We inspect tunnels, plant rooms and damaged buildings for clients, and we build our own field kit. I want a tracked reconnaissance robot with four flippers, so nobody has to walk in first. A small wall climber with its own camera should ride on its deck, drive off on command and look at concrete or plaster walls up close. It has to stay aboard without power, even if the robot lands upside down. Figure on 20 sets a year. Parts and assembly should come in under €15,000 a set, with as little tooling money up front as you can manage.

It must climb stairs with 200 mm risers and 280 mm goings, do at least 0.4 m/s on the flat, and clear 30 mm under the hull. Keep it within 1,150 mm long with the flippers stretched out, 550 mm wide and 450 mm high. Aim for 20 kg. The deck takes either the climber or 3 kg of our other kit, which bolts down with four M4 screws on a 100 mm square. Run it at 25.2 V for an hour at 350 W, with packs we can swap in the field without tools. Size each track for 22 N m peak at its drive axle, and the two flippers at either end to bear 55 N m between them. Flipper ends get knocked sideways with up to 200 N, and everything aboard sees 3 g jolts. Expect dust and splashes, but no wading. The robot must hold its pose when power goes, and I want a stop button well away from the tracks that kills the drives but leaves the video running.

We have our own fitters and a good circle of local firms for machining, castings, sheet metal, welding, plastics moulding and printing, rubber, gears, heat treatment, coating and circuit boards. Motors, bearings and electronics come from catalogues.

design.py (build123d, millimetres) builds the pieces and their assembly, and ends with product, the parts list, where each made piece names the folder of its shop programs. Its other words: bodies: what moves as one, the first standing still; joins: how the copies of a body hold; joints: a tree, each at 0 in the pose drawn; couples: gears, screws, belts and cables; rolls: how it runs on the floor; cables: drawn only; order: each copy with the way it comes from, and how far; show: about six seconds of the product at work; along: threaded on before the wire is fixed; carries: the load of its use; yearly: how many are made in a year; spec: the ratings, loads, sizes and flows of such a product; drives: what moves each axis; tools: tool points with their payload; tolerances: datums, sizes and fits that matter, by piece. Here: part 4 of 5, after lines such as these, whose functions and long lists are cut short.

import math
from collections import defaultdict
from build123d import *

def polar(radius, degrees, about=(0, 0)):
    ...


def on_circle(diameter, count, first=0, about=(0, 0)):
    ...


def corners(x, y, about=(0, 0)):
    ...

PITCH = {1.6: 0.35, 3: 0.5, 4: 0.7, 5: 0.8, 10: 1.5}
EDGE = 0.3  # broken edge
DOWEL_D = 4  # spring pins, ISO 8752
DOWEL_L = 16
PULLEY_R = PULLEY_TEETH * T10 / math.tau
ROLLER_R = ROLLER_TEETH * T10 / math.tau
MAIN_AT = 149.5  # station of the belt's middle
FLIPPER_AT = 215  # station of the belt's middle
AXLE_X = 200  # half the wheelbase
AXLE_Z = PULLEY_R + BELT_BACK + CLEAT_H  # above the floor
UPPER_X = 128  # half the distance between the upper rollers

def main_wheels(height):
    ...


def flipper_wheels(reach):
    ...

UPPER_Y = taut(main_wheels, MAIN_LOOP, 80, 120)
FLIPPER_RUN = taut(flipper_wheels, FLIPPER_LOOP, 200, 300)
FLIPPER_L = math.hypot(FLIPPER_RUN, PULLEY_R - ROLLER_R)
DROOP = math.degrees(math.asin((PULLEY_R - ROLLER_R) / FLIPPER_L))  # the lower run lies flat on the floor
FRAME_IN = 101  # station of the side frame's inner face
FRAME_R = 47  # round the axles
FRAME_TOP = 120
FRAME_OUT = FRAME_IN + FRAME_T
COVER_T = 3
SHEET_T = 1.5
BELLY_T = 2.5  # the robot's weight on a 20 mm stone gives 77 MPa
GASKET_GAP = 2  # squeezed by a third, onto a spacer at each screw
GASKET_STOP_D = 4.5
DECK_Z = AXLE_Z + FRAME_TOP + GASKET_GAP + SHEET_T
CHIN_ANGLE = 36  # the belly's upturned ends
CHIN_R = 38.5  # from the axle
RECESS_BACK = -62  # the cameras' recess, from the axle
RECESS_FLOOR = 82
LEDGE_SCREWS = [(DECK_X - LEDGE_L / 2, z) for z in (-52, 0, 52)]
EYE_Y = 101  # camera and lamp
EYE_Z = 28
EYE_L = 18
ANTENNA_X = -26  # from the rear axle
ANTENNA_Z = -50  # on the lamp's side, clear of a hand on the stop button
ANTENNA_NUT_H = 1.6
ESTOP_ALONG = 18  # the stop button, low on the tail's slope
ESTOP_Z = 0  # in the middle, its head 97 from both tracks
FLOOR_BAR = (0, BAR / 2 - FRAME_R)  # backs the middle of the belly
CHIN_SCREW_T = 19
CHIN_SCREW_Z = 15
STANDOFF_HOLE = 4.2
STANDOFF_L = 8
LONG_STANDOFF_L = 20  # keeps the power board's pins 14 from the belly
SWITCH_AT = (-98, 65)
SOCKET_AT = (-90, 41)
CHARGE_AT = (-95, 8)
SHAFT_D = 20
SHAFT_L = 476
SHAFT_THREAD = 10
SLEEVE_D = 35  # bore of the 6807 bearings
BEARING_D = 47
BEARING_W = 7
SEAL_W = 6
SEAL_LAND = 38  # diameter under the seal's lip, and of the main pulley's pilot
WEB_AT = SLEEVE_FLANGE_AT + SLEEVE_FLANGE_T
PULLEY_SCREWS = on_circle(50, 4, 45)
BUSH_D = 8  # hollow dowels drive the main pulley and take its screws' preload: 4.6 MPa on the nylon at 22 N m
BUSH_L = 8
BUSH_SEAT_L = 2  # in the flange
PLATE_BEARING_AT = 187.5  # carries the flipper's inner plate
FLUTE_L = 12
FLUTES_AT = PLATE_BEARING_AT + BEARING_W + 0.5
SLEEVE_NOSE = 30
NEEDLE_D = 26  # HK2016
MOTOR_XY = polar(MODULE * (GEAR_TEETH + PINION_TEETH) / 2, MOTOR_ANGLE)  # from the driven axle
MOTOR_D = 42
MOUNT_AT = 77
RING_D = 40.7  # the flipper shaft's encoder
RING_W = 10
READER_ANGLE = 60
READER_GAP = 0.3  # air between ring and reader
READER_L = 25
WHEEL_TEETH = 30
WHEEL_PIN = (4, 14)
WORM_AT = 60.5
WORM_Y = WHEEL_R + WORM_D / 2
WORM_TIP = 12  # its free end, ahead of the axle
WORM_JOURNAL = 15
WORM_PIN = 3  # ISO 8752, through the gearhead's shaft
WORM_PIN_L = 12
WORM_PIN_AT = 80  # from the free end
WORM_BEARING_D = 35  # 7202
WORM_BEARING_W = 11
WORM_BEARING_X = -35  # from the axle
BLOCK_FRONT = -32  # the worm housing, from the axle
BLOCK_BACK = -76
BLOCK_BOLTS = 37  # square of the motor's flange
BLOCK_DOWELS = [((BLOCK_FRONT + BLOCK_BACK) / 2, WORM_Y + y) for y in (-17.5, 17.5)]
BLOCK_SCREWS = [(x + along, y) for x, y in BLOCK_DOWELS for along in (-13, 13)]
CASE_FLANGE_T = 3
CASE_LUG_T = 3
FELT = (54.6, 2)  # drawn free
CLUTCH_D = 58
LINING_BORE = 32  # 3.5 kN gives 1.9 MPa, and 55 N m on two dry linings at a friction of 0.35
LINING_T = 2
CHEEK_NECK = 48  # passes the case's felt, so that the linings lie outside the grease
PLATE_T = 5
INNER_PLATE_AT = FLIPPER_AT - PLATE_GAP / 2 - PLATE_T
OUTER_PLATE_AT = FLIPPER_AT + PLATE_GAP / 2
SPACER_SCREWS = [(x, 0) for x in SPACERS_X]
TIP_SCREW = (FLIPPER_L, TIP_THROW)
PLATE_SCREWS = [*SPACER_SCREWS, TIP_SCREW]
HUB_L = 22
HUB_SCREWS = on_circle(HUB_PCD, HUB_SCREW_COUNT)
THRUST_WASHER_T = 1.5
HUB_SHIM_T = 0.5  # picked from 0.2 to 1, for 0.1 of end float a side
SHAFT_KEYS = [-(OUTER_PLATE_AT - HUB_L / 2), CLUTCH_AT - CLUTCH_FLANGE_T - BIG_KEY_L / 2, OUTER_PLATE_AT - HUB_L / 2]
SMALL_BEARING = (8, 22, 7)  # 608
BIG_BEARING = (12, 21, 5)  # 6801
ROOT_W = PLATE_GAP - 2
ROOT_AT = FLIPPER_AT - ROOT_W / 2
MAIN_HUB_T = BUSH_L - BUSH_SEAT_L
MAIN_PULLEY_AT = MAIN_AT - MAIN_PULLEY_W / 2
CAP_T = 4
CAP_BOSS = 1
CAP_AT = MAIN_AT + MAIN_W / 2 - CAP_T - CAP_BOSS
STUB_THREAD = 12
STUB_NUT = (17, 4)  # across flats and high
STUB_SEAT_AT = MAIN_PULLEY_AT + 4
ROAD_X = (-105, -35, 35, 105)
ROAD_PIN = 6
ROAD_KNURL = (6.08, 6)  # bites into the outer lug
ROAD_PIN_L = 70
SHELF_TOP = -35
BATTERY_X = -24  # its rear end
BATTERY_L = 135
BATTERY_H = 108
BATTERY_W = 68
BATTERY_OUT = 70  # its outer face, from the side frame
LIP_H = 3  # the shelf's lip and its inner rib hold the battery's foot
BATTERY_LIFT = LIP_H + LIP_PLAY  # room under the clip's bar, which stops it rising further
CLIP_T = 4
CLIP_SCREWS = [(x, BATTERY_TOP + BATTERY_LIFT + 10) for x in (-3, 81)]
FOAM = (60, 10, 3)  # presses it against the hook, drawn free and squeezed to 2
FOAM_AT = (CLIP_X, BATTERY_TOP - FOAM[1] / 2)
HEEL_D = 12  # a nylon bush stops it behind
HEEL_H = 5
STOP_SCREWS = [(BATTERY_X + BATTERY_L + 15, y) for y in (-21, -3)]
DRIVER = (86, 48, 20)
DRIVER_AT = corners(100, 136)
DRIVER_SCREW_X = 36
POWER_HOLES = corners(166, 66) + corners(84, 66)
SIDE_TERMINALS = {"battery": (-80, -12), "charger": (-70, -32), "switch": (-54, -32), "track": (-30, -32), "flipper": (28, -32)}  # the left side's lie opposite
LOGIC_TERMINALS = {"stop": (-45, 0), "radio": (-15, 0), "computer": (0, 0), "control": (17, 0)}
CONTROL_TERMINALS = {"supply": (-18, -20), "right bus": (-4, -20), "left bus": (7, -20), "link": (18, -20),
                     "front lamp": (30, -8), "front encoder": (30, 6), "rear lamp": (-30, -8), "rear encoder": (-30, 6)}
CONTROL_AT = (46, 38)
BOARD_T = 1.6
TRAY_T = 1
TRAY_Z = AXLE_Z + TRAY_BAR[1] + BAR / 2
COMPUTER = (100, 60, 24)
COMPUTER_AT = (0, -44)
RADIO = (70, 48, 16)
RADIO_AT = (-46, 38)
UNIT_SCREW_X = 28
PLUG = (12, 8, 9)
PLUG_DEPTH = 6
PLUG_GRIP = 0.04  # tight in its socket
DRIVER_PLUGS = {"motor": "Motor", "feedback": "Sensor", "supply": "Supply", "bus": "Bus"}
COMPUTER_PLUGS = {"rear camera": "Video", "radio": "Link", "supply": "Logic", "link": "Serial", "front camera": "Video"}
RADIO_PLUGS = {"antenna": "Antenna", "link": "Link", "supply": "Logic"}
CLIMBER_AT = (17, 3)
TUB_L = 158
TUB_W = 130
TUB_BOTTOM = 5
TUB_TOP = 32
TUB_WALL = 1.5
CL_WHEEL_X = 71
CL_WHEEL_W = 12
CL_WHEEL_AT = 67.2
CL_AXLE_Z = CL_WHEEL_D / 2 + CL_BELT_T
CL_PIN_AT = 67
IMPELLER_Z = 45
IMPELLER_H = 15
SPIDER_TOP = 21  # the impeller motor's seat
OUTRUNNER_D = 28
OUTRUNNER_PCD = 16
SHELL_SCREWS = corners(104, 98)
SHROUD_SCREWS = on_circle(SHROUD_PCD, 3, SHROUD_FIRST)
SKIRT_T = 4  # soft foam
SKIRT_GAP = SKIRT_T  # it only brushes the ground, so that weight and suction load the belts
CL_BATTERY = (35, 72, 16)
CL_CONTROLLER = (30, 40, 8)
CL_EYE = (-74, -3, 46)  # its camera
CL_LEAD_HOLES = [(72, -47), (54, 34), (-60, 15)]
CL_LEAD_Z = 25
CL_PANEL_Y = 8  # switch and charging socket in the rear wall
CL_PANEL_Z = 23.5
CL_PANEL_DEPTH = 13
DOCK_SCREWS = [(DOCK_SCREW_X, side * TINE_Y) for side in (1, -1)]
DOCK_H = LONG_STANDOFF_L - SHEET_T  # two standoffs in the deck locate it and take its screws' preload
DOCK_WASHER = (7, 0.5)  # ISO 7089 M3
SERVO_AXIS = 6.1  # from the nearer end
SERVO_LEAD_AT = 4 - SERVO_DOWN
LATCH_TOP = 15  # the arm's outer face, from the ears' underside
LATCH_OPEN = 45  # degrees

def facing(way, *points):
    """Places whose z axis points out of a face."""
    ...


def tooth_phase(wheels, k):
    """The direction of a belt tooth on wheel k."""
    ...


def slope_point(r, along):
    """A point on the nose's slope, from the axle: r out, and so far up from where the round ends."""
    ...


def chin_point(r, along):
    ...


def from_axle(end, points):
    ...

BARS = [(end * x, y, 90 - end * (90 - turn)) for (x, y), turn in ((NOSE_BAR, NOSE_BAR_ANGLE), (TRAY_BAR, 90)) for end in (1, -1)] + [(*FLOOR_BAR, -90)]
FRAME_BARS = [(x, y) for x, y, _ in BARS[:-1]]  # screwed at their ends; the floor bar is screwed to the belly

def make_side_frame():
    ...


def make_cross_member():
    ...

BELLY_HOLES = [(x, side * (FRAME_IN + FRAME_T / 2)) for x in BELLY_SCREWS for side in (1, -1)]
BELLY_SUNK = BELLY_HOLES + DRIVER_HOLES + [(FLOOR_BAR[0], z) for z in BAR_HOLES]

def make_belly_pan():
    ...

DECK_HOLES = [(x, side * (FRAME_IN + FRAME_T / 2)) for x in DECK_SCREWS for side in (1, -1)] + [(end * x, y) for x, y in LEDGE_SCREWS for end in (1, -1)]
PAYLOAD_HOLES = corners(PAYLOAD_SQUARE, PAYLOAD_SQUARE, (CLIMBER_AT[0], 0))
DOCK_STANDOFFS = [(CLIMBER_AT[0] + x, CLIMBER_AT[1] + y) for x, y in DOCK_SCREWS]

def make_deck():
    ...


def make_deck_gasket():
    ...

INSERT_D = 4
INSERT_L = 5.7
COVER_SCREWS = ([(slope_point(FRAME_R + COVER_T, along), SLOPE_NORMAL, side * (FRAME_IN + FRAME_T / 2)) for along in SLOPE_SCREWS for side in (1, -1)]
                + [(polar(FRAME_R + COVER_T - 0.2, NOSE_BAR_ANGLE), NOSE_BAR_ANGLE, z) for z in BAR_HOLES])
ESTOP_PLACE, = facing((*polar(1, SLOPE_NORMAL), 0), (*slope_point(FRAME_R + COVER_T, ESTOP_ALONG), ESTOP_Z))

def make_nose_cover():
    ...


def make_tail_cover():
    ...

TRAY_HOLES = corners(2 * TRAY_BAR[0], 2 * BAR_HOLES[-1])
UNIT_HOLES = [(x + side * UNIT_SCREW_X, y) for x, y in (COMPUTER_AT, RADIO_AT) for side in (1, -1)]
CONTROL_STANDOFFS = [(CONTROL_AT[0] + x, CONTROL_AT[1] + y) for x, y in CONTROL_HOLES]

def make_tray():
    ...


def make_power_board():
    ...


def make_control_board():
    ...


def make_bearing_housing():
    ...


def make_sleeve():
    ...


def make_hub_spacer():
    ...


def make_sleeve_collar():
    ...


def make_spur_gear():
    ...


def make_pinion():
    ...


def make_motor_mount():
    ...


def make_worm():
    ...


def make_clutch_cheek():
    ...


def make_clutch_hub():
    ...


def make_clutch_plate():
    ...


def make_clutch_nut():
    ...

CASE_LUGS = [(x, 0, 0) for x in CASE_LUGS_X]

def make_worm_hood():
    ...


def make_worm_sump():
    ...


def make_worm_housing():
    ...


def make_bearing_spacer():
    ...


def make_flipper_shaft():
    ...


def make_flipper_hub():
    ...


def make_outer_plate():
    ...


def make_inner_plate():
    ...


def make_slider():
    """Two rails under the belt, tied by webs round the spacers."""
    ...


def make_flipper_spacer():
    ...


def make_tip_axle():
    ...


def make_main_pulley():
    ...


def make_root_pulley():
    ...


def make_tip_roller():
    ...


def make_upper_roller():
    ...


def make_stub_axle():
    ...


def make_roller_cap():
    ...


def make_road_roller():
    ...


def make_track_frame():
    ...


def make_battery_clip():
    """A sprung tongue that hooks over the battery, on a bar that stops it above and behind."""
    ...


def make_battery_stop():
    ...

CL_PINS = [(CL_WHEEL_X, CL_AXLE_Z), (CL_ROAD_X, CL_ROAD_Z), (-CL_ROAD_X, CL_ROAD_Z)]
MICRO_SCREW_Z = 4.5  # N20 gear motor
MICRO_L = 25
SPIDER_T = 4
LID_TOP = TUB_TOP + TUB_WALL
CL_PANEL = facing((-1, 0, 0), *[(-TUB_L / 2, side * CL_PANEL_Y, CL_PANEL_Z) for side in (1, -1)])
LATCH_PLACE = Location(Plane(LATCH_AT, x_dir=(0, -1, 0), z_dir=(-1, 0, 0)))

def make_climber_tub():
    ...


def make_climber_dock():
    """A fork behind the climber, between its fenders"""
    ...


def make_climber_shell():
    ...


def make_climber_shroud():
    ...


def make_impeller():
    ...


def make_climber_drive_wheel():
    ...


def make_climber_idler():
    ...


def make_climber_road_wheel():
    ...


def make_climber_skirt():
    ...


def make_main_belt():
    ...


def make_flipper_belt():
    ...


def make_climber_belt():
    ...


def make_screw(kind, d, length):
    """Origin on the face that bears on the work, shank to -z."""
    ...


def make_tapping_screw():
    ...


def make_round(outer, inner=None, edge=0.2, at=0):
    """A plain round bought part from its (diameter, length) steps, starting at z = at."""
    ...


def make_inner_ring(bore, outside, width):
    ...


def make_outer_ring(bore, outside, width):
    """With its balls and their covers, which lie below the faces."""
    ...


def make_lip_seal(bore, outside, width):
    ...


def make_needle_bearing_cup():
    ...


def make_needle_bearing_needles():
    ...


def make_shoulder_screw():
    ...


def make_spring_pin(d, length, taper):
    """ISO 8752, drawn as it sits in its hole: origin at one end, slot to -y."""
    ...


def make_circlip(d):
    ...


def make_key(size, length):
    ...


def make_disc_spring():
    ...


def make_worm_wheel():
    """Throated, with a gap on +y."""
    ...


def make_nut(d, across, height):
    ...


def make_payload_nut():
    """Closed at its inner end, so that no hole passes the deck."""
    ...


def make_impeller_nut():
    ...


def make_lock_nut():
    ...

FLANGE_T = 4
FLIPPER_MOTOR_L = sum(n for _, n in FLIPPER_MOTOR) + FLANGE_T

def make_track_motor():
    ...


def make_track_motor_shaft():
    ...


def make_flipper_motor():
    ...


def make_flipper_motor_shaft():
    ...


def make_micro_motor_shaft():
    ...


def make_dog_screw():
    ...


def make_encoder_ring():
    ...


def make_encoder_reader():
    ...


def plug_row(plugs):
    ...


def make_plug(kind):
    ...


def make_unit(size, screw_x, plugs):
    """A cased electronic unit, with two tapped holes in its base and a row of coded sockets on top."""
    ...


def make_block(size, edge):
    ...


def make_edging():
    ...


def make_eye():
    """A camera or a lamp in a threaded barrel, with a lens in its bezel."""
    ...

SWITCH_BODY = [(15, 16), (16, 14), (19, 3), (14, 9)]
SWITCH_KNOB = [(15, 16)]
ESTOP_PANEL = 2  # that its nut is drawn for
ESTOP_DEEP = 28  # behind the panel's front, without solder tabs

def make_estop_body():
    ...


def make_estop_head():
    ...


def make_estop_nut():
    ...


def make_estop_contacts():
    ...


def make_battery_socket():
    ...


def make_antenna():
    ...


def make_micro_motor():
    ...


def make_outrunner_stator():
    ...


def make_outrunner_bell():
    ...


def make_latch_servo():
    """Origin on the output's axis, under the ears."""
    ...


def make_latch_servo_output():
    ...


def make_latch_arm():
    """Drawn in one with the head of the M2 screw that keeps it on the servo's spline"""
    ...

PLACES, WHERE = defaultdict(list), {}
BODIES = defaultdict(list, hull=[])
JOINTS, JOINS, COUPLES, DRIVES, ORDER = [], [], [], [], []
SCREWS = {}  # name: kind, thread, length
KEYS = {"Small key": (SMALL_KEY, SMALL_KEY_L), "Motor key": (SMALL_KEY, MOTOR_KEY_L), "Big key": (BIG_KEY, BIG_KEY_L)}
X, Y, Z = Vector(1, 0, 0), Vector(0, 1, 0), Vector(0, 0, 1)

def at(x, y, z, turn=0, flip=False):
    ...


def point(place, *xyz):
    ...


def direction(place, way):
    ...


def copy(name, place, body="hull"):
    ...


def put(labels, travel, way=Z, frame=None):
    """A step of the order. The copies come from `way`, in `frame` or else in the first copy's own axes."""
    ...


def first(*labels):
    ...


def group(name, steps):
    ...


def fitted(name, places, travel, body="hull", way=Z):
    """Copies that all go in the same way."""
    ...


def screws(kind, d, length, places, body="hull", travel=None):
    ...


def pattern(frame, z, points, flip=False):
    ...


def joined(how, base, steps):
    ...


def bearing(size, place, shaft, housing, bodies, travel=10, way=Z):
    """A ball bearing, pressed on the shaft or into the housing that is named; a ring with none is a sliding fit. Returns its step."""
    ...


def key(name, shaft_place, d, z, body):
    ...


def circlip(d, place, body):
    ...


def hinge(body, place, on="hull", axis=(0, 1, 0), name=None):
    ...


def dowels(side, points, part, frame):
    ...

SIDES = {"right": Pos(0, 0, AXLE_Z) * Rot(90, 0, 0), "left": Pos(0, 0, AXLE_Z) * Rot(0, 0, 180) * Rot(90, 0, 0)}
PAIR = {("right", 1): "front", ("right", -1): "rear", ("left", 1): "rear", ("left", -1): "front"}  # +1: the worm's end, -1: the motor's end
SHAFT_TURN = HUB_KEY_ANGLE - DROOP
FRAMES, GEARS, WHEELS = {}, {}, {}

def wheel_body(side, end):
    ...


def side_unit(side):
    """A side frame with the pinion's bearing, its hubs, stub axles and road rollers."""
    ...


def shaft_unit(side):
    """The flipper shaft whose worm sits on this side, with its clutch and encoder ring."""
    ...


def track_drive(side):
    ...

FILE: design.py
def worm_drive(side):
    s, pair = SIDES[side], PAIR[side, 1]
    body = f"{pair} worm"

    def along(x):
        return s * Pos(AXLE_X + x, WORM_Y, WORM_AT) * Rot(0, -90, 0)

    hinge(body, along(0), axis=direction(along(0), Z))
    worm, block, face = copy("Worm", along(WORM_TIP), body), copy("Worm housing", along(BLOCK_FRONT)), along(BLOCK_BACK) * Rot(180, 0, 0)
    cartridge = first(worm)
    for k in range(2):
        cartridge += bearing(7202, along(WORM_BEARING_X - k * WORM_BEARING_W), worm, None, (body, "hull"), 45)  # back to back
    behind = along(WORM_BEARING_X - 2 * WORM_BEARING_W)
    cartridge += fitted("Lock nut", [behind], 22, body) + fitted("Bearing spacer", [behind], 22)
    motor = [copy("Flipper motor", face), copy("Flipper motor shaft", face, body)]
    cartridge += put(motor, 20, -Z)
    cartridge += joined("press", worm, joined("press", motor[1], fitted("Spring pin", [along(WORM_TIP - WORM_PIN_AT) * Rot(0, 90, 0) * Pos(0, 0, WORM_PIN_L / 2)], 26, body)))
    steps = first(block) + put(group(f"{pair} worm cartridge", cartridge), 90, Z, along(0))
    steps += screws("cap", 4, 12, pattern(along(BLOCK_BACK), FLANGE_T, corners(BLOCK_BOLTS, BLOCK_BOLTS)))
    case = s * at(AXLE_X, 0, WORM_AT)
    steps += fitted("Worm hood", [case], 50, way=X) + screws("button", 3, 8, pattern(along(BLOCK_FRONT), -CASE_FLANGE_T, corners(BLOCK_BOLTS, BLOCK_BOLTS), True))
    COUPLES.append({"follows": body, "drive": f"{pair} flippers", "ratio": -WHEEL_TEETH, "between": [worm, WHEELS[side]]})
    DRIVES.append({"joint": f"{pair} flippers", "by": motor, "rated": 45, "peak": 55, "speed": 25, "brake": True})  # 4.8 N m x 30 x 0.35 at a friction of 0.17; the clutch caps the peak
    steps = put(group(f"{pair} worm drive", steps), 80, Y, s)
    steps += dowels(s, from_axle(1, BLOCK_DOWELS), block, FRAMES[side]) + screws("button", 5, 16, pattern(s, FRAME_OUT, from_axle(1, BLOCK_SCREWS)))
    return steps + fitted("Worm sump", [case], 40, way=-Y) + fitted("Tapping screw", [case * Pos(0, -CASE_LUG_T) * lug for lug in facing((0, -1, 0), *CASE_LUGS)], 12)


def side_fittings(side):
    """Switch, battery socket and charging socket, through the side frame."""
    s = SIDES[side]
    switch = s * at(*SWITCH_AT, FRAME_OUT)
    steps = put([copy("Power switch", switch), copy("Power knob", switch)], 35) + fitted("Switch nut", [s * at(*SWITCH_AT, FRAME_IN, flip=True)], 28)
    for name, place in (("Battery socket", SOCKET_AT), ("Charging socket", CHARGE_AT)):
        steps += fitted(name, [s * at(*place, FRAME_OUT)], 20) + fitted("Panel nut", [s * at(*place, FRAME_IN, flip=True)], 14)
    return steps


def hull_half(side):
    return group(f"{side} half", first(side_unit(side)) + shaft_unit(side) + worm_drive(side) + track_drive(side) + side_fittings(side))


def plugged(name, places, size, plugs):
    """Cased units, each with the plugs of its leads."""
    steps = fitted(name, places, 10)
    for label in steps[0]["put"]:
        for x, kind in zip(plug_row(plugs), plugs.values()):
            steps += joined("press", label, fitted(f"{kind} plug", [WHERE[label] * at(x, 0, size[2] - PLUG_DEPTH)], PLUG[2]))
    return steps


def belly_unit():
    pan = copy("Belly pan", FLOOR)
    steps = first(pan) + joined("press", pan, fitted("Long standoff", pattern(FLOOR, 0, POWER_HOLES), 24, way=-Z))
    steps += plugged("Motor driver", [FLOOR * at(x, y, BELLY_T, 180 * (y > 0)) for x, y in DRIVER_AT], DRIVER, DRIVER_PLUGS)
    steps += fitted("Cross member", [RIGHT * at(*FLOOR_BAR, 0, BARS[-1][2])], 20, way=-X) + screws("sunk", 3, 8, pattern(FLOOR, 0, BELLY_SUNK[len(BELLY_HOLES):], True))
    steps += fitted("Power board", [FLOOR * at(0, 0, LONG_STANDOFF_L)], 10) + screws("button", 3, 6, pattern(FLOOR, LONG_STANDOFF_L + BOARD_T, POWER_HOLES))
    return put(group("belly", steps), 80, -Z, FLOOR) + screws("sunk", 3, 8, pattern(FLOOR, 0, BELLY_HOLES, True))


def tray_unit():
    base = Pos(0, 0, TRAY_Z)
    tray = copy("Tray", base)
    steps = first(tray) + joined("press", tray, fitted("Standoff", pattern(base, 0, CONTROL_STANDOFFS), 12, way=-Z))
    steps += [{"put": [copy("Window edging", base)], "in_place": "opened"}]  # a strip that is pushed on all round, drawn as a ring
    steps += plugged("Computer", [base * at(*COMPUTER_AT, TRAY_T)], COMPUTER, COMPUTER_PLUGS) + plugged("Radio", [base * at(*RADIO_AT, TRAY_T)], RADIO, RADIO_PLUGS)
    steps += screws("button", 3, 6, pattern(base, 0, UNIT_HOLES, True))
    steps += fitted("Control board", [base * at(*CONTROL_AT, STANDOFF_L)], 10) + screws("button", 3, 6, pattern(base, STANDOFF_L + BOARD_T, CONTROL_STANDOFFS))
    return put(group("tray", steps), 60, Z, base) + screws("button", 3, 10, pattern(base, TRAY_T, TRAY_HOLES))


def cover_unit(side, name):
    base = SIDES[side] * at(AXLE_X, 0, 0)
    cover = copy(name, base)

    def chin(r):
        return [base * place for place in facing((*polar(1, CHIN_ANGLE - 90), 0), *[(*chin_point(r, CHIN_SCREW_T), z) for z in (CHIN_SCREW_Z, -CHIN_SCREW_Z)])]

    steps = first(cover) + joined("press", cover, fitted("Insert", chin(CHIN_R - BELLY_T), 6))
    steps += joined("press", cover, fitted("Insert", [base * place for place in facing((0, 1, 0), *[(x - AXLE_X, FRAME_TOP, z) for x, z in LEDGE_SCREWS])], 6))
    for part, z in (("Camera", EYE_Z), ("Lamp", -EYE_Z)):
        place = base * Pos(RECESS_BACK, EYE_Y, z) * Rot(0, 90, 0)
        steps += fitted(part, [place], 22) + fitted("Panel nut", [place * at(0, 0, -COVER_T, 90, True)], 18)
    if name == "Tail cover":
        button = base * ESTOP_PLACE
        steps += put([copy("Stop switch", button), copy("Stop knob", button)], 12) + fitted("Stop nut", [button * at(0, 0, ESTOP_PANEL - COVER_T)], 8, way=-Z)
        steps += fitted("Stop contacts", [button], 8, way=-Z)
        steps += fitted("Antenna socket", [ANTENNA_PLACE], 14, way=-Z) + fitted("Antenna nut", [ANTENNA_PLACE], 10) + fitted("Antenna", [ANTENNA_PLACE * at(0, 0, ANTENNA_NUT_H)], 10)
    steps = put(group(name.lower(), steps), 120, Vector(*polar(1, CHIN_ANGLE), 0), base)
    for row in (COVER_SCREWS[:4], COVER_SCREWS[4:]):
        steps += screws("button", 3, 10, [base * facing((*polar(1, angle), 0), (*spot, z))[0] for spot, angle, z in row])
    return steps + screws("sunk", 3, 8, chin(CHIN_R))


def main_track(side):
    s, wheels = SIDES[side], main_wheels(UPPER_Y)
    pulleys, steps = {}, []
    for end in (-1, 1):
        axle, body = s * at(end * AXLE_X, 0, 0), wheel_body(side, end)
        pulleys[end] = copy("Main pulley", axle * at(0, 0, MAIN_PULLEY_AT), body)
        bushed = first(pulleys[end]) + joined("press", pulleys[end], fitted("Hollow dowel", pattern(axle, WEB_AT - BUSH_SEAT_L, PULLEY_SCREWS), 30, body))
        steps += put(group(f"{body} pulley", bushed), 130, Z, s) + fitted("Washer M5", pattern(axle, WEB_AT + MAIN_HUB_T, PULLEY_SCREWS), 30, body)
        steps += screws("cap", 5, 16, pattern(axle, WEB_AT + MAIN_HUB_T + 1, PULLEY_SCREWS), body)
    belt = copy("Main belt", s * at(0, 0, MAIN_AT) * Rot(0, 180 * (side == "left"), 0))
    steps += [{"put": [belt], "in_place": "wound"}]
    COUPLES.append({"follows": wheel_body(side, 1), "drive": f"{side} track", "between": [pulleys[1], pulleys[-1]], "belt": belt})
    for body in (f"{side} road roller {k + 1}" for k in range(len(ROAD_X))):
        COUPLES.append({"follows": body, "drive": f"{side} track", "between": [BODIES[body][0], pulleys[-1]], "belt": belt})
    for end, k in ((1, 2), (-1, 3)):
        body, stub = f"{side} {PAIR[side, end]} upper roller", s * at(end * UPPER_X, UPPER_Y, 0)
        hinge(body, stub * at(0, 0, MAIN_AT))
        turn = tooth_phase(wheels, k) if side == "right" else 180 - tooth_phase(wheels, 5 - k)
        roller = copy("Upper roller", stub * at(0, 0, MAIN_PULLEY_AT, turn), body)
        unit = first(roller) + bearing(6801, stub * at(0, 0, STUB_SEAT_AT), None, roller, ("hull", body), 12, -Z)
        unit += bearing(608, stub * at(0, 0, CAP_AT - SMALL_BEARING[2]), None, roller, ("hull", body), 14)
        steps += put(group(body, unit), 80, Z, s) + fitted("Roller cap", [stub * at(0, 0, CAP_AT)], 8) + screws("sunk", 5, 16, [stub * at(0, 0, CAP_AT + CAP_BOSS + CAP_T)])
        COUPLES.append({"follows": body, "drive": f"{side} track", "between": [roller, pulleys[-1]], "belt": belt})
    return steps

def flipper(side, end):
    pair, wheel = PAIR[side, end], wheel_body(side, end)
    body, tip_body = f"{pair} flippers", f"{side} {pair} tip roller"
    axle = SIDES[side] * at(end * AXLE_X, 0, 0)
    arm, keyed = [axle * Rot(0, 0, 90 - end * (90 - angle)) for angle in (-DROOP, SHAFT_TURN)]
    inner_face, tip = INNER_PLATE_AT + PLATE_T, axle * at(end * FLIPPER_RUN, ROLLER_R - PULLEY_R, 0)
    hinge(tip_body, tip * at(0, 0, FLIPPER_AT), on=body)
    pin = copy("Tip axle", arm * at(FLIPPER_L, 0, inner_face, 90), body)
    roller = copy("Tip roller", tip * at(0, 0, ROOT_AT, 90 - end * (90 - tooth_phase(flipper_wheels(FLIPPER_RUN), 1))), tip_body)
    unit = first(roller) + put(pin, 45)
    for z, way in ((ROOT_AT, -Z), (ROOT_AT + ROOT_W - BIG_BEARING[2], Z)):
        unit += bearing(6801, tip * at(0, 0, z), None, roller, (body, tip_body), way=way)
    half = first(copy("Inner plate", arm * at(0, 0, inner_face, flip=True), body)) + fitted("Flipper spacer", pattern(arm, inner_face, SPACER_SCREWS), 10, body)
    half += screws("sunk", 5, 16, pattern(arm, INNER_PLATE_AT, SPACER_SCREWS, True), body)
    root = copy("Root pulley", axle * at(0, 0, ROOT_AT), wheel)
    belt = copy("Flipper belt", axle * at(0, 0, FLIPPER_AT) * Rot(0, 180 * (end < 0), 0), body)
    steps = bearing(6807, axle * at(0, 0, PLATE_BEARING_AT), BODIES[wheel][0], None, (wheel, body), 55) + put(group(f"{side} {pair} flipper", half), 60, Z, arm)
    steps += put(root, 50) + circlip(SLEEVE_NOSE, axle * at(0, 0, FLUTES_AT + FLUTE_L), wheel) + [{"put": [belt], "in_place": "wound"}]
    steps += [{"put": [group(tip_body, unit)], "path": [direction(arm, -44 * X), direction(arm, 50 * Z)]}]  # in where the loop is wide, then out to the tip
    steps += screws("sunk", 5, 16, pattern(arm, INNER_PLATE_AT, [TIP_SCREW], True), body) + fitted("Slider", [arm * at(0, 0, FLIPPER_AT)], 55, body)
    steps += fitted("Thrust washer", [axle * at(0, 0, OUTER_PLATE_AT - HUB_L - HUB_SHIM_T - THRUST_WASHER_T)], 30, body)
    steps += fitted("Hub shim", [axle * at(0, 0, OUTER_PLATE_AT - HUB_L - HUB_SHIM_T)], 30, body)
    steps += key("Big key", keyed, SHAFT_D, SHAFT_KEYS[2], body) + fitted("Flipper hub", [keyed * at(0, 0, OUTER_PLATE_AT - HUB_L)], 30, body)
    steps += fitted("Outer plate", [arm * at(0, 0, OUTER_PLATE_AT)], 10, body)
    steps += screws("sunk", 5, 16, pattern(arm, OUTER_PLATE_AT + PLATE_T, HUB_SCREWS + PLATE_SCREWS), body)
    steps += screws("button", SHAFT_THREAD, 20, [axle * at(0, 0, OUTER_PLATE_AT + PLATE_T)], body)
    COUPLES.append({"follows": tip_body, "drive": f"{side} track" if end < 0 else wheel, "between": [roller, root], "belt": belt})
    return steps


def battery_bay(side):
    s = SIDES[side]
    wall = s * at(0, 0, FRAME_OUT)
    steps = fitted("Battery stop", [wall], 90) + screws("button", 4, 10, pattern(wall, CLIP_T, STOP_SCREWS))
    steps += joined("glue", FRAMES[side], fitted("Battery foam", [wall * at(*FOAM_AT, 0)], 90))
    pack = copy("Battery", wall * at(BATTERY_X + BATTERY_L / 2, SHELF_TOP + BATTERY_H / 2, BATTERY_OUT - BATTERY_W))
    steps += [{"put": [pack], "path": [direction(wall, (LIP_H + BATTERY_LIFT) / 2 * Y), direction(wall, 90 * Z)]}]
    steps += fitted("Battery clip", [wall], 90) + screws("button", 4, 10, pattern(wall, CLIP_T, CLIP_SCREWS))
    return steps + joined("press", f"Battery socket-{len(PLACES['Battery'])}", fitted("Battery plug", [wall * at(*SOCKET_AT, 1)], 12))


def deck_unit():
    base = Pos(0, 0, DECK_Z - SHEET_T)
    deck = copy("Deck", base)
    steps = first(deck) + joined("press", deck, fitted("Payload nut", pattern(base, 0, PAYLOAD_HOLES, True), 5))
    steps += joined("press", deck, fitted("Long standoff", pattern(base, 0, DOCK_STANDOFFS), 24, way=-Z))
    return (fitted("Deck gasket", [base * at(0, 0, -GASKET_GAP)], 20) + fitted("Gasket stop", pattern(base, -GASKET_GAP, DECK_HOLES), 10)
            + put(group("deck", steps), 20, Z, base) + screws("button", 3, 10, pattern(base, SHEET_T, DECK_HOLES)))


def climber():
    tub = copy("Climber tub", CLIMBER)
    skirt = copy("Climber skirt", CLIMBER * at(0, 0, SKIRT_GAP - SKIRT_T))
    steps = first(tub) + joined("glue", tub, put(skirt, 10, -Z))
    for name, x in (("Climber battery", 45), ("Climber controller", -47)):
        steps += joined("glue", tub, fitted(name, [CLIMBER * at(x, 0, TUB_BOTTOM + TUB_WALL)], 30))  # by double-sided tape
    for name, place in zip(("Climber socket", "Climber switch"), CL_PANEL):
        steps += fitted(name, [CLIMBER * place], 16) + fitted("Small panel nut", [CLIMBER * place * Plane(origin=(0, 0, -TUB_WALL), x_dir=(0, 1, 0), z_dir=(0, 0, -1)).location], 13)
    for side, sign in (("right", -1), ("left", 1)):
        def on_side(x, z, out):
            return CLIMBER * Location(Plane((x, sign * out, z), x_dir=(1, 0, 0), z_dir=(0, sign, 0)))

        track, face = f"climber {side} track", on_side(-CL_WHEEL_X, CL_AXLE_Z, TUB_W / 2 - TUB_WALL)
        hinge(track, face)
        motor = [copy("Micro motor", face), copy("Micro motor shaft", face, track)]
        steps += [{"put": motor, "path": [direction(face, -11 * Z), [0, 0, 20]]}]
        steps += screws("cap", 1.6, 4, pattern(face, TUB_WALL, [(0, MICRO_SCREW_Z), (0, -MICRO_SCREW_Z)]))
        steps += joined("press", tub, fitted("Insert", [on_side(x, z, CL_PIN_AT) for x, z in CL_PINS], 6))
        wheels = [copy("Climber drive wheel", on_side(-CL_WHEEL_X, CL_AXLE_Z, CL_WHEEL_AT), track)]
        JOINS.append([wheels[0], motor[1], "glue"])
        belt = copy("Climber belt", on_side(0, CL_AXLE_Z, CL_WHEEL_AT + CL_WHEEL_W / 2))
        for k, (x, z) in enumerate(CL_PINS):
            body = f"climber {side} wheel {k + 1}"
            hinge(body, on_side(x, z, CL_WHEEL_AT))
            wheels.append(copy("Climber road wheel" if k else "Climber idler", on_side(x, z, CL_WHEEL_AT), body))
            COUPLES.append({"follows": body, "drive": track, "between": [wheels[-1], wheels[0]], "belt": belt})
        DRIVES.append({"joint": track, "by": motor, "rated": 0.2, "peak": 0.4, "speed": 300})
        steps += put(wheels, 12) + fitted("Shoulder screw", [on_side(x, z, CL_PIN_AT) for x, z in CL_PINS], 20) + [{"put": [belt], "in_place": "wound"}]
    spider = CLIMBER * at(0, 0, SPIDER_TOP)
    hinge("impeller", spider, axis=(0, 0, 1))
    motor = [copy("Outrunner stator", spider), copy("Outrunner bell", spider, "impeller")]
    DRIVES.append({"joint": "impeller", "by": motor, "rated": 0.04, "peak": 0.08, "speed": 84000})
    steps += put(motor, 20) + screws("button", 3, 8, pattern(spider, -SPIDER_T, on_circle(OUTRUNNER_PCD, 2), True))
    latch = CLIMBER * LATCH_PLACE
    hinge("climber latch", latch * at(0, 0, LATCH_TOP), axis=(-1, 0, 0))
    JOINTS[-1]["range"] = [0, LATCH_OPEN]
    servo = [copy("Latch servo", latch), copy("Latch servo output", latch, "climber latch"), copy("Latch arm", latch, "climber latch")]
    JOINS.append([servo[0], tub, "glue"])  # by double-sided foam tape, which yields until the arm bears in its slot
    DRIVES.append({"joint": "climber latch", "by": servo[:2], "rated": 0.06, "peak": 0.18, "speed": 300})
    steps += fitted("Climber dock", [CLIMBER], 70, way=-X) + put(servo, 30, Z, CLIMBER)
    eye = CLIMBER * Pos(CL_EYE[0] - TUB_WALL / 2, *CL_EYE[1:]) * Rot(0, -90, 0)
    top = first(copy("Climber shell", CLIMBER)) + fitted("Camera", [eye], 22) + fitted("Panel nut", [eye * at(0, 0, -TUB_WALL, 90, True)], 18)
    top += fitted("Climber shroud", [CLIMBER * at(0, 0, LID_TOP)], 30) + fitted("Tapping screw", pattern(CLIMBER, TUB_TOP, SHROUD_SCREWS, True), 12)
    steps += put(group("climber top", top), 60, Z, CLIMBER) + fitted("Tapping screw", pattern(CLIMBER, LID_TOP, SHELL_SCREWS), 12)
    steps += fitted("Impeller", [CLIMBER * at(0, 0, IMPELLER_Z)], 35, "impeller") + fitted("Impeller nut", [CLIMBER * at(0, 0, IMPELLER_Z + IMPELLER_H)], 10, "impeller")
    return (put(group("climber", steps), 40, Z, CLIMBER) + fitted("Washer M3", pattern(CLIMBER, DOCK_H, DOCK_SCREWS), 10)
            + screws("button", 3, 8, pattern(CLIMBER, DOCK_H + DOCK_WASHER[1], DOCK_SCREWS)))


def bar_screws(side):
    return screws("sunk", 4, 16, pattern(SIDES[side], FRAME_OUT, FRAME_BARS))


ANTENNA_PLACE = Pos(-AXLE_X - ANTENNA_X, ANTENNA_Z, AXLE_Z + RECESS_FLOOR)
CLIMBER = Pos(*CLIMBER_AT, DECK_Z)
FLOOR = Pos(0, 0, AXLE_Z - FRAME_R - BELLY_T)
RIGHT, LEFT = SIDES["right"], SIDES["left"]
STEPS = first(hull_half("right")) + fitted("Cross member", [RIGHT * at(x, y, 0, turn) for x, y, turn in BARS[:-1]], 10, way=-Z) + bar_screws("right")
STEPS += put(hull_half("left"), SHAFT_L + 10, Z, LEFT) + bar_screws("left")
STEPS += belly_unit() + tray_unit() + cover_unit("right", "Nose cover") + cover_unit("left", "Tail cover") + deck_unit()
for stage in (battery_bay, main_track, lambda side: flipper(side, 1), lambda side: flipper(side, -1)):
    STEPS += stage("right") + stage("left")
STEPS += climber()
ORDER += STEPS


# Cables

def lead(d, frame, *way, finish="black rubber"):
    """A cable along a row of corners, each rounded to just over three diameters."""
    way = [Vector(p) for p in way]
    runs = [(b - a).normalized() for a, b in zip(way, way[1:])]
    through = [(way[0], runs[0])]
    for corner, before, after in zip(way[1:], runs, runs[1:]):
        back = 3.3 * d * math.tan(math.radians(before.get_angle(after)) / 2)
        through += [(corner - before * back, before), (corner + after * back, after)]
    return {"d": d, "finish": finish, "through": [["hull", point(frame, *p), direction(frame, v)] for p, v in through + [(way[-1], runs[-1])]]}


def arch(a, height, b, *between):
    """From one socket up to a height, across, and down into another."""
    return a, (*a[:2], height), *between, (*b[:2], height), b


def down_to(end, height):
    return (*end[:2], height), end


def twin(d, frame, apart, *way):
    """A red and a black core side by side."""
    return [lead(d, frame * Pos(side * 0.53 * d * apart), *way, finish=finish) for side, finish in ((1, RED), (-1, "black rubber"))]


def plug_tops(centre, base, size, plugs):
    return {name: (centre[0] + x, centre[1], base + size[2] - PLUG_DEPTH + PLUG[2]) for name, x in zip(plugs, plug_row(plugs))}


# Corners are x forward, y left and z up from the axles; a side's are those of the right side.
HULL, POWER_TOP, TRAY_TOP = Pos(0, 0, AXLE_Z), LONG_STANDOFF_L + BOARD_T - FRAME_R - BELLY_T, TRAY_Z + TRAY_T - AXLE_Z
ON_POWER = {name: (x, y, POWER_TOP) for name, (x, y) in (SIDE_TERMINALS | LOGIC_TERMINALS).items()}
ON_CONTROL = {name: (CONTROL_AT[0] + x, CONTROL_AT[1] + y, TRAY_TOP - TRAY_T + STANDOFF_L + BOARD_T) for name, (x, y) in CONTROL_TERMINALS.items()}
ON_TRACK_DRIVER, ON_FLIPPER_DRIVER = [plug_tops(centre, -FRAME_R, DRIVER, DRIVER_PLUGS) for centre in DRIVER_AT[2:]]
ON_COMPUTER = plug_tops(COMPUTER_AT, TRAY_TOP, COMPUTER, COMPUTER_PLUGS)
ON_RADIO = plug_tops(RADIO_AT, TRAY_TOP, RADIO, RADIO_PLUGS)
BUS_IN, BUS_OUT = [(ON_TRACK_DRIVER["bus"][0] + x, *ON_TRACK_DRIVER["bus"][1:]) for x in (-2, 2)]
PACK_CORE, SUPPLY_CORE = 3.6, 3  # silicone wire, 2.5 and 1.5 mm2
EYE_END, RED = AXLE_X + RECESS_BACK - EYE_L, "#7a2018 rubber"


def side_cables(frame):
    def wall(place, station):
        return place[0], -station, place[1]

    x, z = MOTOR_XY[0] - AXLE_X + MOTOR_D / 2 - 1, MOTOR_XY[1]
    tail = AXLE_X + BLOCK_BACK - FLIPPER_MOTOR_L
    return [
        *twin(PACK_CORE, frame, Z, (BATTERY_X, -152, 24), (-50, -152, 24), wall(SOCKET_AT, 153), wall(SOCKET_AT, FRAME_OUT + 25)),
        *twin(PACK_CORE, frame, X, wall(SOCKET_AT, FRAME_OUT - 16), wall(SOCKET_AT, 60), *down_to(ON_POWER["battery"], 34)),
        lead(3, frame, wall(CHARGE_AT, FRAME_OUT - 14), wall(CHARGE_AT, 80), (-88, -58, 24), *down_to(ON_POWER["charger"], 20)),
        lead(3, frame, wall(SWITCH_AT, FRAME_OUT - 30), wall(SWITCH_AT, 62), *down_to(ON_POWER["switch"], 44)),
        *twin(SUPPLY_CORE, frame, X, *arch(ON_POWER["track"], -5, ON_TRACK_DRIVER["supply"])),
        lead(5, frame, *arch(ON_POWER["flipper"], -5, ON_FLIPPER_DRIVER["supply"]), finish=RED),
        lead(5, frame, (x, 25, z), (-108, 25, z), (-94, -20, -4), *down_to(ON_TRACK_DRIVER["motor"], -4)),
        lead(4, frame, (x - 0.5, 52, z), (-104, 52, z), (-92, -10, 8), *down_to(ON_TRACK_DRIVER["feedback"], 8)),
        lead(5, frame, (tail, -WORM_AT - 6, WORM_Y + 6), (-12, -WORM_AT - 6, WORM_Y + 6), (-12, -WORM_AT - 6, -2), *down_to(ON_FLIPPER_DRIVER["motor"], -2)),
        lead(3, frame, (tail, 8 - WORM_AT, WORM_Y - 8), (9, 8 - WORM_AT, WORM_Y - 8), (9, 8 - WORM_AT, 6), *down_to(ON_FLIPPER_DRIVER["feedback"], -10)),
        lead(2.5, frame, *arch(BUS_OUT, -13, ON_FLIPPER_DRIVER["bus"], (-8, -88, -13), (64, -88, -13))),
    ]


def logic_cables():
    x, z = polar(RING_D / 2 + READER_GAP + READER_L, READER_ANGLE, (-AXLE_X, 0))
    y, (x2, z2) = MOUNT_AT - RING_W / 2, polar(32, READER_ANGLE, (x, z))
    mast = -AXLE_X - ANTENNA_X
    stop = [(-AXLE_X - out, ESTOP_Z, up) for out, up in (slope_point(FRAME_R + COVER_T - ESTOP_DEEP - free, ESTOP_ALONG) for free in (0, 16))]
    return [lead(d, HULL, *way) for d, way in (
        (4, (*stop, *down_to(ON_POWER["stop"], stop[1][2]))),
        (3, arch(ON_POWER["radio"], 107, ON_RADIO["supply"])),
        (3, arch(ON_POWER["computer"], 115, ON_COMPUTER["supply"])),
        (3, arch(ON_POWER["control"], 103, ON_CONTROL["supply"])),
        (2.5, arch(ON_RADIO["link"], 114, ON_COMPUTER["radio"])),
        (2.5, arch(ON_CONTROL["link"], 114, ON_COMPUTER["link"])),
        (2.5, (*arch(ON_CONTROL["right bus"], 100, (40, -2, 56)), *down_to(BUS_IN, 14))),
        (2.5, (*arch(ON_CONTROL["left bus"], 100, (49, -2, 56)), *down_to((-BUS_IN[0], -BUS_IN[1], BUS_IN[2]), 14))),
        (3, ((-x, y, z), (-x2, y, z2), (122, y, z2), (100, 56, 102), *down_to(ON_CONTROL["front encoder"], 102))),
        (3, ((x, -y, z), (x2, -y, z2), (-122, -y, z2), (-98, -30, 83), (-72, 10, 83), (-5, 10, 83), (-5, 44, 102), *down_to(ON_CONTROL["rear encoder"], 102))),
        (2.5, ((EYE_END, EYE_Z, EYE_Y), (100, EYE_Z, EYE_Y), *down_to(ON_CONTROL["front lamp"], EYE_Y))),
        (2.5, ((-EYE_END, -EYE_Z, EYE_Y), (-100, -EYE_Z, EYE_Y), (-72, 8, 90), (-8, 8, 90), (-2, 30, 104), *down_to(ON_CONTROL["rear lamp"], 104))),
        (3, ((EYE_END, -EYE_Z, EYE_Y), (100, -EYE_Z, EYE_Y), (72, -40, 115), *down_to(ON_COMPUTER["front camera"], 115))),
        (3, ((-EYE_END, EYE_Z, EYE_Y), (-100, EYE_Z, EYE_Y), (-70, -30, 115), *down_to(ON_COMPUTER["rear camera"], 115))),
        (2.5, (*arch(ON_RADIO["antenna"], 107, (-96, 46, 84))[:3], (-124, 20, 60), (mast, ANTENNA_Z, 60), (mast, ANTENNA_Z, RECESS_FLOOR - COVER_T - 5))),
    )]


def climber_cables():
    out, back, camera = CL_LEAD_HOLES
    top, tail, pack = TUB_BOTTOM + TUB_WALL + CL_CONTROLLER[2], TUB_W / 2 - TUB_WALL - MICRO_L, -CL_BATTERY[1] / 2
    motors = [lead(1.2, CLIMBER, (-CL_WHEEL_X, side * tail, CL_AXLE_Z + pole), (-CL_WHEEL_X, side * 30, CL_AXLE_Z + pole), *down_to((-50 + pole, side * 16, top), CL_AXLE_Z + pole), finish=finish)
              for side in (1, -1) for pole, finish in ((2, RED), (-2, "black rubber"))]
    phases = [lead(2.2, CLIMBER, (-OUTRUNNER_D / 2 + 1.5, y, CL_LEAD_Z + z), *down_to((-40 - z, y, top), CL_LEAD_Z + z)) for y, z in on_circle(2.6, 3, 90)]
    panel = [lead(1.2, CLIMBER, (CL_PANEL_DEPTH - TUB_L / 2, y, CL_PANEL_Z), *down_to((-56, y, top), CL_PANEL_Z), finish=finish)
             for side in (1, -1) for y, finish in ((side * CL_PANEL_Y + 1.5, RED), (side * CL_PANEL_Y - 1.5, "black rubber"))]
    servo = point(LATCH_PLACE, SERVO_AXIS, 0, SERVO_LEAD_AT)
    return motors + phases + panel + [
        lead(1.2, CLIMBER, servo, *arch((servo[0], 30, servo[2]), CL_LEAD_Z, (-35, 16, top))),
        lead(SUPPLY_CORE, CLIMBER, (59, pack, top), (*out, top), (*out, 45), (77, -20, 38), (66, -5, 43), (58, 17, 47), (*back, 47),
             (*back, CL_LEAD_Z), (-33, 42, CL_LEAD_Z), *down_to((-40, 12, top), CL_LEAD_Z), finish=RED),
        lead(SUPPLY_CORE, CLIMBER, (38, pack, top), (38, -49, top), (0, -40, CL_LEAD_Z), (-30, -34, CL_LEAD_Z), *down_to((-40, -12, top), CL_LEAD_Z)),
        lead(3, CLIMBER, (camera[0], CL_EYE[1] + 5.5, CL_EYE[2]), *down_to((*camera, top), CL_EYE[2])),
    ]


def copies(name, piece):
    return [place * piece for place in PLACES[name]]


def screw_copies(name):
    return copies(name, make_screw(*SCREWS[name]))


if __name__ == "__main__":
    assembly = Compound(children=[
        *copies("Side frame", make_side_frame()),  # Side frame
        *copies("Cross member", make_cross_member()),  # Cross member
        *copies("Belly pan", make_belly_pan()),  # Belly pan
        *copies("Deck", make_deck()),  # Deck
        *copies("Tray", make_tray()),  # Tray
        *copies("Deck gasket", make_deck_gasket()),  # Deck gasket
        *copies("Nose cover", make_nose_cover()),  # Nose cover
        *copies("Tail cover", make_tail_cover()),  # Tail cover
        *copies("Power board", make_power_board()),  # Power board
        *copies("Control board", make_control_board()),  # Control board
        *copies("Bearing housing", make_bearing_housing()),  # Bearing housing
        *copies("Sleeve", make_sleeve()),  # Sleeve
        *copies("Hub spacer", make_hub_spacer()),  # Hub spacer
        *copies("Sleeve collar", make_sleeve_collar()),  # Sleeve collar
        *copies("Spur gear", make_spur_gear()),  # Spur gear
        *copies("Pinion", make_pinion()),  # Pinion
        *copies("Motor mount", make_motor_mount()),  # Motor mount
        *copies("Worm", make_worm()),  # Worm
        *copies("Worm housing", make_worm_housing()),  # Worm housing
        *copies("Worm hood", make_worm_hood()),  # Worm hood
        *copies("Worm sump", make_worm_sump()),  # Worm sump
        *copies("Bearing spacer", make_bearing_spacer()),  # Bearing spacer
        *copies("Clutch hub", make_clutch_hub()),  # Clutch hub
        *copies("Clutch cheek", make_clutch_cheek()),  # Clutch cheek
        *copies("Clutch plate", make_clutch_plate()),  # Clutch plate
        *copies("Clutch nut", make_clutch_nut()),  # Clutch nut
        *copies("Flipper shaft", make_flipper_shaft()),  # Flipper shaft
        *copies("Flipper hub", make_flipper_hub()),  # Flipper hub
        *copies("Outer plate", make_outer_plate()),  # Outer plate
        *copies("Inner plate", make_inner_plate()),  # Inner plate
        *copies("Slider", make_slider()),  # Slider
        *copies("Flipper spacer", make_flipper_spacer()),  # Flipper spacer
        *copies("Tip axle", make_tip_axle()),  # Tip axle
        *copies("Main pulley", make_main_pulley()),  # Main pulley
        *copies("Root pulley", make_root_pulley()),  # Root pulley
        *copies("Tip roller", make_tip_roller()),  # Tip roller
        *copies("Upper roller", make_upper_roller()),  # Upper roller
        *copies("Stub axle", make_stub_axle()),  # Stub axle
        *copies("Roller cap", make_roller_cap()),  # Roller cap
        *copies("Track frame", make_track_frame()),  # Track frame
        *copies("Road roller", make_road_roller()),  # Road roller
        *copies("Battery clip", make_battery_clip()),  # Battery clip
        *copies("Battery stop", make_battery_stop()),  # Battery stop
        *copies("Climber tub", make_climber_tub()),  # Climber tub
        *copies("Climber shell", make_climber_shell()),  # Climber shell
        *copies("Climber shroud", make_climber_shroud()),  # Climber shroud
        *copies("Impeller", make_impeller()),  # Impeller
        *copies("Climber drive wheel", make_climber_drive_wheel()),  # Climber drive wheel
        *copies("Climber idler", make_climber_idler()),  # Climber idler
        *copies("Climber road wheel", make_climber_road_wheel()),  # Climber road wheel
        *copies("Climber skirt", make_climber_skirt()),  # Climber skirt
        *copies("Climber dock", make_climber_dock()),  # Climber dock
        *copies("Main belt", make_main_belt()),  # Main belt
        *copies("Flipper belt", make_flipper_belt()),  # Flipper belt
        *copies("Climber belt", make_climber_belt()),  # Climber belt
        *copies("Track motor", make_track_motor()),  # Track motor
        *copies("Track motor shaft", make_track_motor_shaft()),  # Track motor shaft
        *copies("Flipper motor", make_flipper_motor()),  # Flipper motor
        *copies("Flipper motor shaft", make_flipper_motor_shaft()),  # Flipper motor shaft
        *copies("Worm wheel", make_worm_wheel()),  # Worm wheel
        *copies("Encoder ring", make_encoder_ring()),  # Encoder ring
        *copies("Encoder reader", make_encoder_reader()),  # Encoder reader
        *copies("Needle cup", make_needle_bearing_cup()),  # Needle cup
        *copies("Needle cage", make_needle_bearing_needles()),  # Needle cage
        *copies("Bearing 608 inner ring", make_inner_ring(*SMALL_BEARING)),  # Bearing 608 inner ring
        *copies("Bearing 608 outer ring", make_outer_ring(*SMALL_BEARING)),  # Bearing 608 outer ring
        *copies("Bearing 6801 inner ring", make_inner_ring(*BIG_BEARING)),  # Bearing 6801 inner ring
        *copies("Bearing 6801 outer ring", make_outer_ring(*BIG_BEARING)),  # Bearing 6801 outer ring
        *copies("Bearing 6807 inner ring", make_inner_ring(SLEEVE_D, BEARING_D, BEARING_W)),  # Bearing 6807 inner ring
        *copies("Bearing 6807 outer ring", make_outer_ring(SLEEVE_D, BEARING_D, BEARING_W)),  # Bearing 6807 outer ring
        *copies("Bearing 7202 inner ring", make_inner_ring(WORM_JOURNAL, WORM_BEARING_D, WORM_BEARING_W)),  # Bearing 7202 inner ring
        *copies("Bearing 7202 outer ring", make_outer_ring(WORM_JOURNAL, WORM_BEARING_D, WORM_BEARING_W)),  # Bearing 7202 outer ring
        *copies("Sleeve seal", make_lip_seal(SEAL_LAND, BEARING_D, SEAL_W)),  # Sleeve seal
        *copies("Shaft seal", make_lip_seal(SHAFT_D, NEEDLE_D, 4)),  # Shaft seal
        *copies("Felt ring", make_round([FELT], CHEEK_NECK)),  # Felt ring
        *copies("Thrust washer", make_round([(34, THRUST_WASHER_T)], SHAFT_D + 0.2)),  # Thrust washer
        *copies("Hub shim", make_round([(28, HUB_SHIM_T)], SHAFT_D + 0.1, 0.05)),  # Hub shim
        *copies("Friction ring", make_round([(CLUTCH_D, LINING_T)], LINING_BORE, 0.1)),  # Friction ring
        *copies("Disc spring", make_disc_spring()),  # Disc spring
        *copies("Circlip 35", make_circlip(SLEEVE_D)),  # Circlip 35
        *copies("Circlip 30", make_circlip(SLEEVE_NOSE)),  # Circlip 30
        *copies("Lock nut", make_lock_nut()),  # Lock nut
        *copies("Stub nut", make_nut(STUB_THREAD, *STUB_NUT)),  # Stub nut
        *copies("Small key", make_key(*KEYS["Small key"])),  # Small key
        *copies("Motor key", make_key(*KEYS["Motor key"])),  # Motor key
        *copies("Big key", make_key(*KEYS["Big key"])),  # Big key

        *copies("Spring pin", make_spring_pin(WORM_PIN, WORM_PIN_L, 0.6)),  # Spring pin
        *copies("Dog screw", make_dog_screw()),  # Dog screw
        *copies("Dowel", make_spring_pin(DOWEL_D, DOWEL_L, 0.75)),  # Dowel
        *copies("Wheel pin", make_round([WHEEL_PIN], edge=0.4)),  # Wheel pin
        *copies("Hollow dowel", make_round([(BUSH_D, BUSH_L)], 5.3, EDGE)),  # Hollow dowel
        *copies("Road pin", make_round([(ROAD_PIN, ROAD_PIN_L - ROAD_KNURL[1]), ROAD_KNURL], edge=0.8)),  # Road pin
        *copies("Washer M5", make_round([(10, 1)], 5.3, 0.05)),  # Washer M5
        *copies("Washer M3", make_round([DOCK_WASHER], 3.2, 0.05)),  # Washer M3
        *copies("Insert", make_round([(INSERT_D, INSERT_L)], 3, 0.05, -INSERT_L)),  # Insert
        *copies("Standoff", make_round([(STANDOFF_HOLE, STANDOFF_L)], 3, 0.05)),  # Standoff
        *copies("Long standoff", make_round([(STANDOFF_HOLE, LONG_STANDOFF_L)], 3, 0.05)),  # Long standoff
        *copies("Payload nut", make_payload_nut()),  # Payload nut
        *copies("Gasket stop", make_round([(GASKET_STOP_D, GASKET_GAP)], 3.2, 0.05)),  # Gasket stop
        *copies("Panel nut", make_nut(12, 15, 2.5)),  # Panel nut
        *copies("Small panel nut", make_nut(8, 13, 4)),  # Small panel nut
        *copies("Antenna nut", make_nut(6.35, 8, ANTENNA_NUT_H)),  # Antenna nut
        *copies("Impeller nut", make_impeller_nut()),  # Impeller nut
        *copies("Tapping screw", make_tapping_screw()),  # Tapping screw
        *copies("Shoulder screw", make_shoulder_screw()),  # Shoulder screw
        *copies("Switch nut", make_nut(16, 19, 3)),  # Switch nut
        *copies("Power switch", make_round(SWITCH_BODY, at=-30)),  # Power switch
        *copies("Power knob", make_round(SWITCH_KNOB, edge=2, at=12)),  # Power knob
        *copies("Stop switch", make_estop_body()),  # Stop switch
        *copies("Stop knob", make_estop_head()),  # Stop knob
        *copies("Stop nut", make_estop_nut()),  # Stop nut
        *copies("Stop contacts", make_estop_contacts()),  # Stop contacts
        *copies("Battery socket", make_battery_socket()),  # Battery socket
        *copies("Battery plug", make_round([(11 + PLUG_GRIP, 7), (17, 12), (10, 5)], edge=0.5)),  # Battery plug
        *copies("Charging socket", make_round([(12, 14), (15, 3), (12, 10)], at=-14)),  # Charging socket
        *copies("Battery", make_block((BATTERY_L, BATTERY_H, BATTERY_W), 1.5)),  # Battery
        *copies("Heel bush", make_round([(HEEL_D, HEEL_H)], 4.3)),  # Heel bush
        *copies("Battery foam", make_block(FOAM, 0.2)),  # Battery foam
        *copies("Motor driver", make_unit(DRIVER, DRIVER_SCREW_X, DRIVER_PLUGS)),  # Motor driver
        *copies("Computer", make_unit(COMPUTER, UNIT_SCREW_X, COMPUTER_PLUGS)),  # Computer
        *copies("Radio", make_unit(RADIO, UNIT_SCREW_X, RADIO_PLUGS)),  # Radio
        *copies("Supply plug", make_plug("Supply")),  # Supply plug
        *copies("Motor plug", make_plug("Motor")),  # Motor plug
        *copies("Sensor plug", make_plug("Sensor")),  # Sensor plug
        *copies("Bus plug", make_plug("Bus")),  # Bus plug
        *copies("Logic plug", make_plug("Logic")),  # Logic plug
        *copies("Link plug", make_plug("Link")),  # Link plug
        *copies("Serial plug", make_plug("Serial")),  # Serial plug
        *copies("Video plug", make_plug("Video")),  # Video plug
        *copies("Antenna plug", make_plug("Antenna")),  # Antenna plug
        *copies("Window edging", make_edging()),  # Window edging
        *copies("Camera", make_eye()),  # Camera
        *copies("Lamp", make_eye()),  # Lamp
        *copies("Antenna", make_antenna()),  # Antenna
        *copies("Antenna socket", make_round([(9, 5), (6.35, 10)], at=-5 - COVER_T)),  # Antenna socket
        *copies("Micro motor", make_micro_motor()),  # Micro motor
        *copies("Micro motor shaft", make_micro_motor_shaft()),  # Micro motor shaft
        *copies("Outrunner stator", make_outrunner_stator()),  # Outrunner stator
        *copies("Outrunner bell", make_outrunner_bell()),  # Outrunner bell
        *copies("Latch servo", make_latch_servo()),  # Latch servo
        *copies("Latch servo output", make_latch_servo_output()),  # Latch servo output
        *copies("Latch arm", make_latch_arm()),  # Latch arm
        *copies("Climber socket", make_round([(6.5, CL_PANEL_DEPTH - 8), (8, 8), (10, 2)], at=-CL_PANEL_DEPTH)),  # Climber socket
        *copies("Climber switch", make_round([(7, CL_PANEL_DEPTH - 8), (8, 8), (10, 2), (5, 3)], at=-CL_PANEL_DEPTH)),  # Climber switch
        *copies("Climber battery", make_block(CL_BATTERY, 2)),  # Climber battery
        *copies("Climber controller", make_block(CL_CONTROLLER, 1)),  # Climber controller
        *screw_copies("Cap screw M4x10"),  # Cap screw M4x10
        *screw_copies("Cap screw M5x16"),  # Cap screw M5x16
        *screw_copies("Set screw M4x5"),  # Set screw M4x5
        *screw_copies("Countersunk screw M4x16"),  # Countersunk screw M4x16
        *screw_copies("Countersunk screw M4x12"),  # Countersunk screw M4x12
        *screw_copies("Cap screw M3x12"),  # Cap screw M3x12
        *screw_copies("Button screw M5x16"),  # Button screw M5x16
        *screw_copies("Cap screw M4x12"),  # Cap screw M4x12
        *screw_copies("Button screw M3x6"),  # Button screw M3x6
        *screw_copies("Button screw M3x10"),  # Button screw M3x10
        *screw_copies("Button screw M4x10"),  # Button screw M4x10
        *screw_copies("Countersunk screw M5x16"),  # Countersunk screw M5x16
        *screw_copies("Button screw M10x20"),  # Button screw M10x20
        *screw_copies("Countersunk screw M3x8"),  # Countersunk screw M3x8
        *screw_copies("Cap screw M1.6x4"),  # Cap screw M1.6x4
        *screw_copies("Button screw M3x8"),  # Button screw M3x8
    ])

CREAM, BLACK = "#e6dcc0 plastic", "black anodised"
MADE = {
    "Side frame": ("aluminium 6061-T6", BLACK), "Cross member": ("aluminium 6061-T6", "aluminium"),
    "Belly pan": ("aluminium 5052-H32", "black paint"), "Deck": ("aluminium 5052-H32", "black paint"), "Tray": ("aluminium 5052-H32", "aluminium"),
    "Deck gasket": ("foam", "black foam"), "Nose cover": ("PA12", "black paint"), "Tail cover": ("PA12", "black paint"),
    "Power board": ("FR4", "green plastic"), "Control board": ("FR4", "green plastic"),
    "Bearing housing": ("aluminium 6061-T6", BLACK), "Sleeve": ("aluminium 7075-T6", "aluminium"), "Sleeve collar": ("aluminium 6061-T6", "aluminium"),
    "Hub spacer": ("aluminium 6061-T6", "aluminium"),
    "Spur gear": ("case-hardening steel 16MnCr5", "steel"), "Pinion": ("case-hardening steel 16MnCr5", "steel"), "Motor mount": ("aluminium 6061-T6", "aluminium"),
    "Worm": ("alloy steel 42CrMo4", "steel"), "Worm housing": ("aluminium 6061-T6", "aluminium"), "Worm hood": ("PA12", CREAM), "Worm sump": ("PA12", CREAM),
    "Bearing spacer": ("aluminium 6061-T6", "aluminium"), "Clutch hub": ("aluminium 7075-T6", "aluminium"), "Clutch plate": ("aluminium 7075-T6", "aluminium"),
    "Clutch cheek": ("aluminium 7075-T6", "aluminium"), "Clutch nut": ("aluminium 7075-T6", "aluminium"),
    "Flipper shaft": ("case-hardening steel 16MnCr5", "steel"), "Flipper hub": ("aluminium 7075-T6", "aluminium"),
    "Outer plate": ("aluminium 6061-T6", BLACK), "Inner plate": ("aluminium 6061-T6", BLACK), "Slider": ("PA12", "#e9e7df plastic"),
    "Flipper spacer": ("aluminium 6061-T6", "aluminium"), "Tip axle": ("aluminium 7075-T6", "aluminium"),
    "Main pulley": ("PA12", CREAM), "Root pulley": ("PA12", CREAM), "Tip roller": ("PA12", CREAM), "Upper roller": ("PA12", CREAM),
    "Stub axle": ("aluminium 7075-T6", "aluminium"), "Roller cap": ("aluminium 6061-T6", BLACK),
    "Track frame": ("aluminium 6061-T6", BLACK), "Road roller": ("PA12", "#e9e7df plastic"),
    "Battery clip": ("PA12", CREAM), "Battery stop": ("PA12", CREAM),
    "Climber tub": ("PA12", CREAM), "Climber shell": ("PA12", CREAM), "Climber shroud": ("PA12", CREAM), "Impeller": ("PA12", CREAM),
    "Climber drive wheel": ("PA12", CREAM), "Climber idler": ("PA12", CREAM), "Climber road wheel": ("acetal (POM)", CREAM), "Climber skirt": ("foam", "black foam"),
    "Climber dock": ("PA12", "black plastic"),
}


def bought(name, material, finish, grams, **more):
    return {"bought": name, "material": material, "finish": finish, "grams": grams, **more}


def thread(male, d, pitch, z0, z1, points=((0, 0),)):
    return [{"male": male, "d": d, "pitch": pitch, "from": [x, y, z0], "to": [x, y, z1]} for x, y in points]


def unit(name, finish, grams, screw_x):
    return bought(name, "aluminium", finish, grams, threads=thread(False, 3, PITCH[3], 0, 6, [(-screw_x, 0), (screw_x, 0)]))


TRACK_GEARMOTOR = "brushless planetary gear motor 42 mm, 24 V 100 W, 36:1, 83 rpm, 9.3 N m, gearhead for 22 N m peak, with spring-applied brake, Hall sensors and encoder"
FLIPPER_GEARMOTOR = "brushless planetary gear motor 42 mm, 24 V 80 W, 36:1, 127 rpm, 4.8 N m, square flange, cross-drilled 8 mm shaft, with spring-applied brake and Hall sensors"
ENCODER = "magnetic encoder ring and reader 41, bore 20, absolute 12 bit, 5 V"
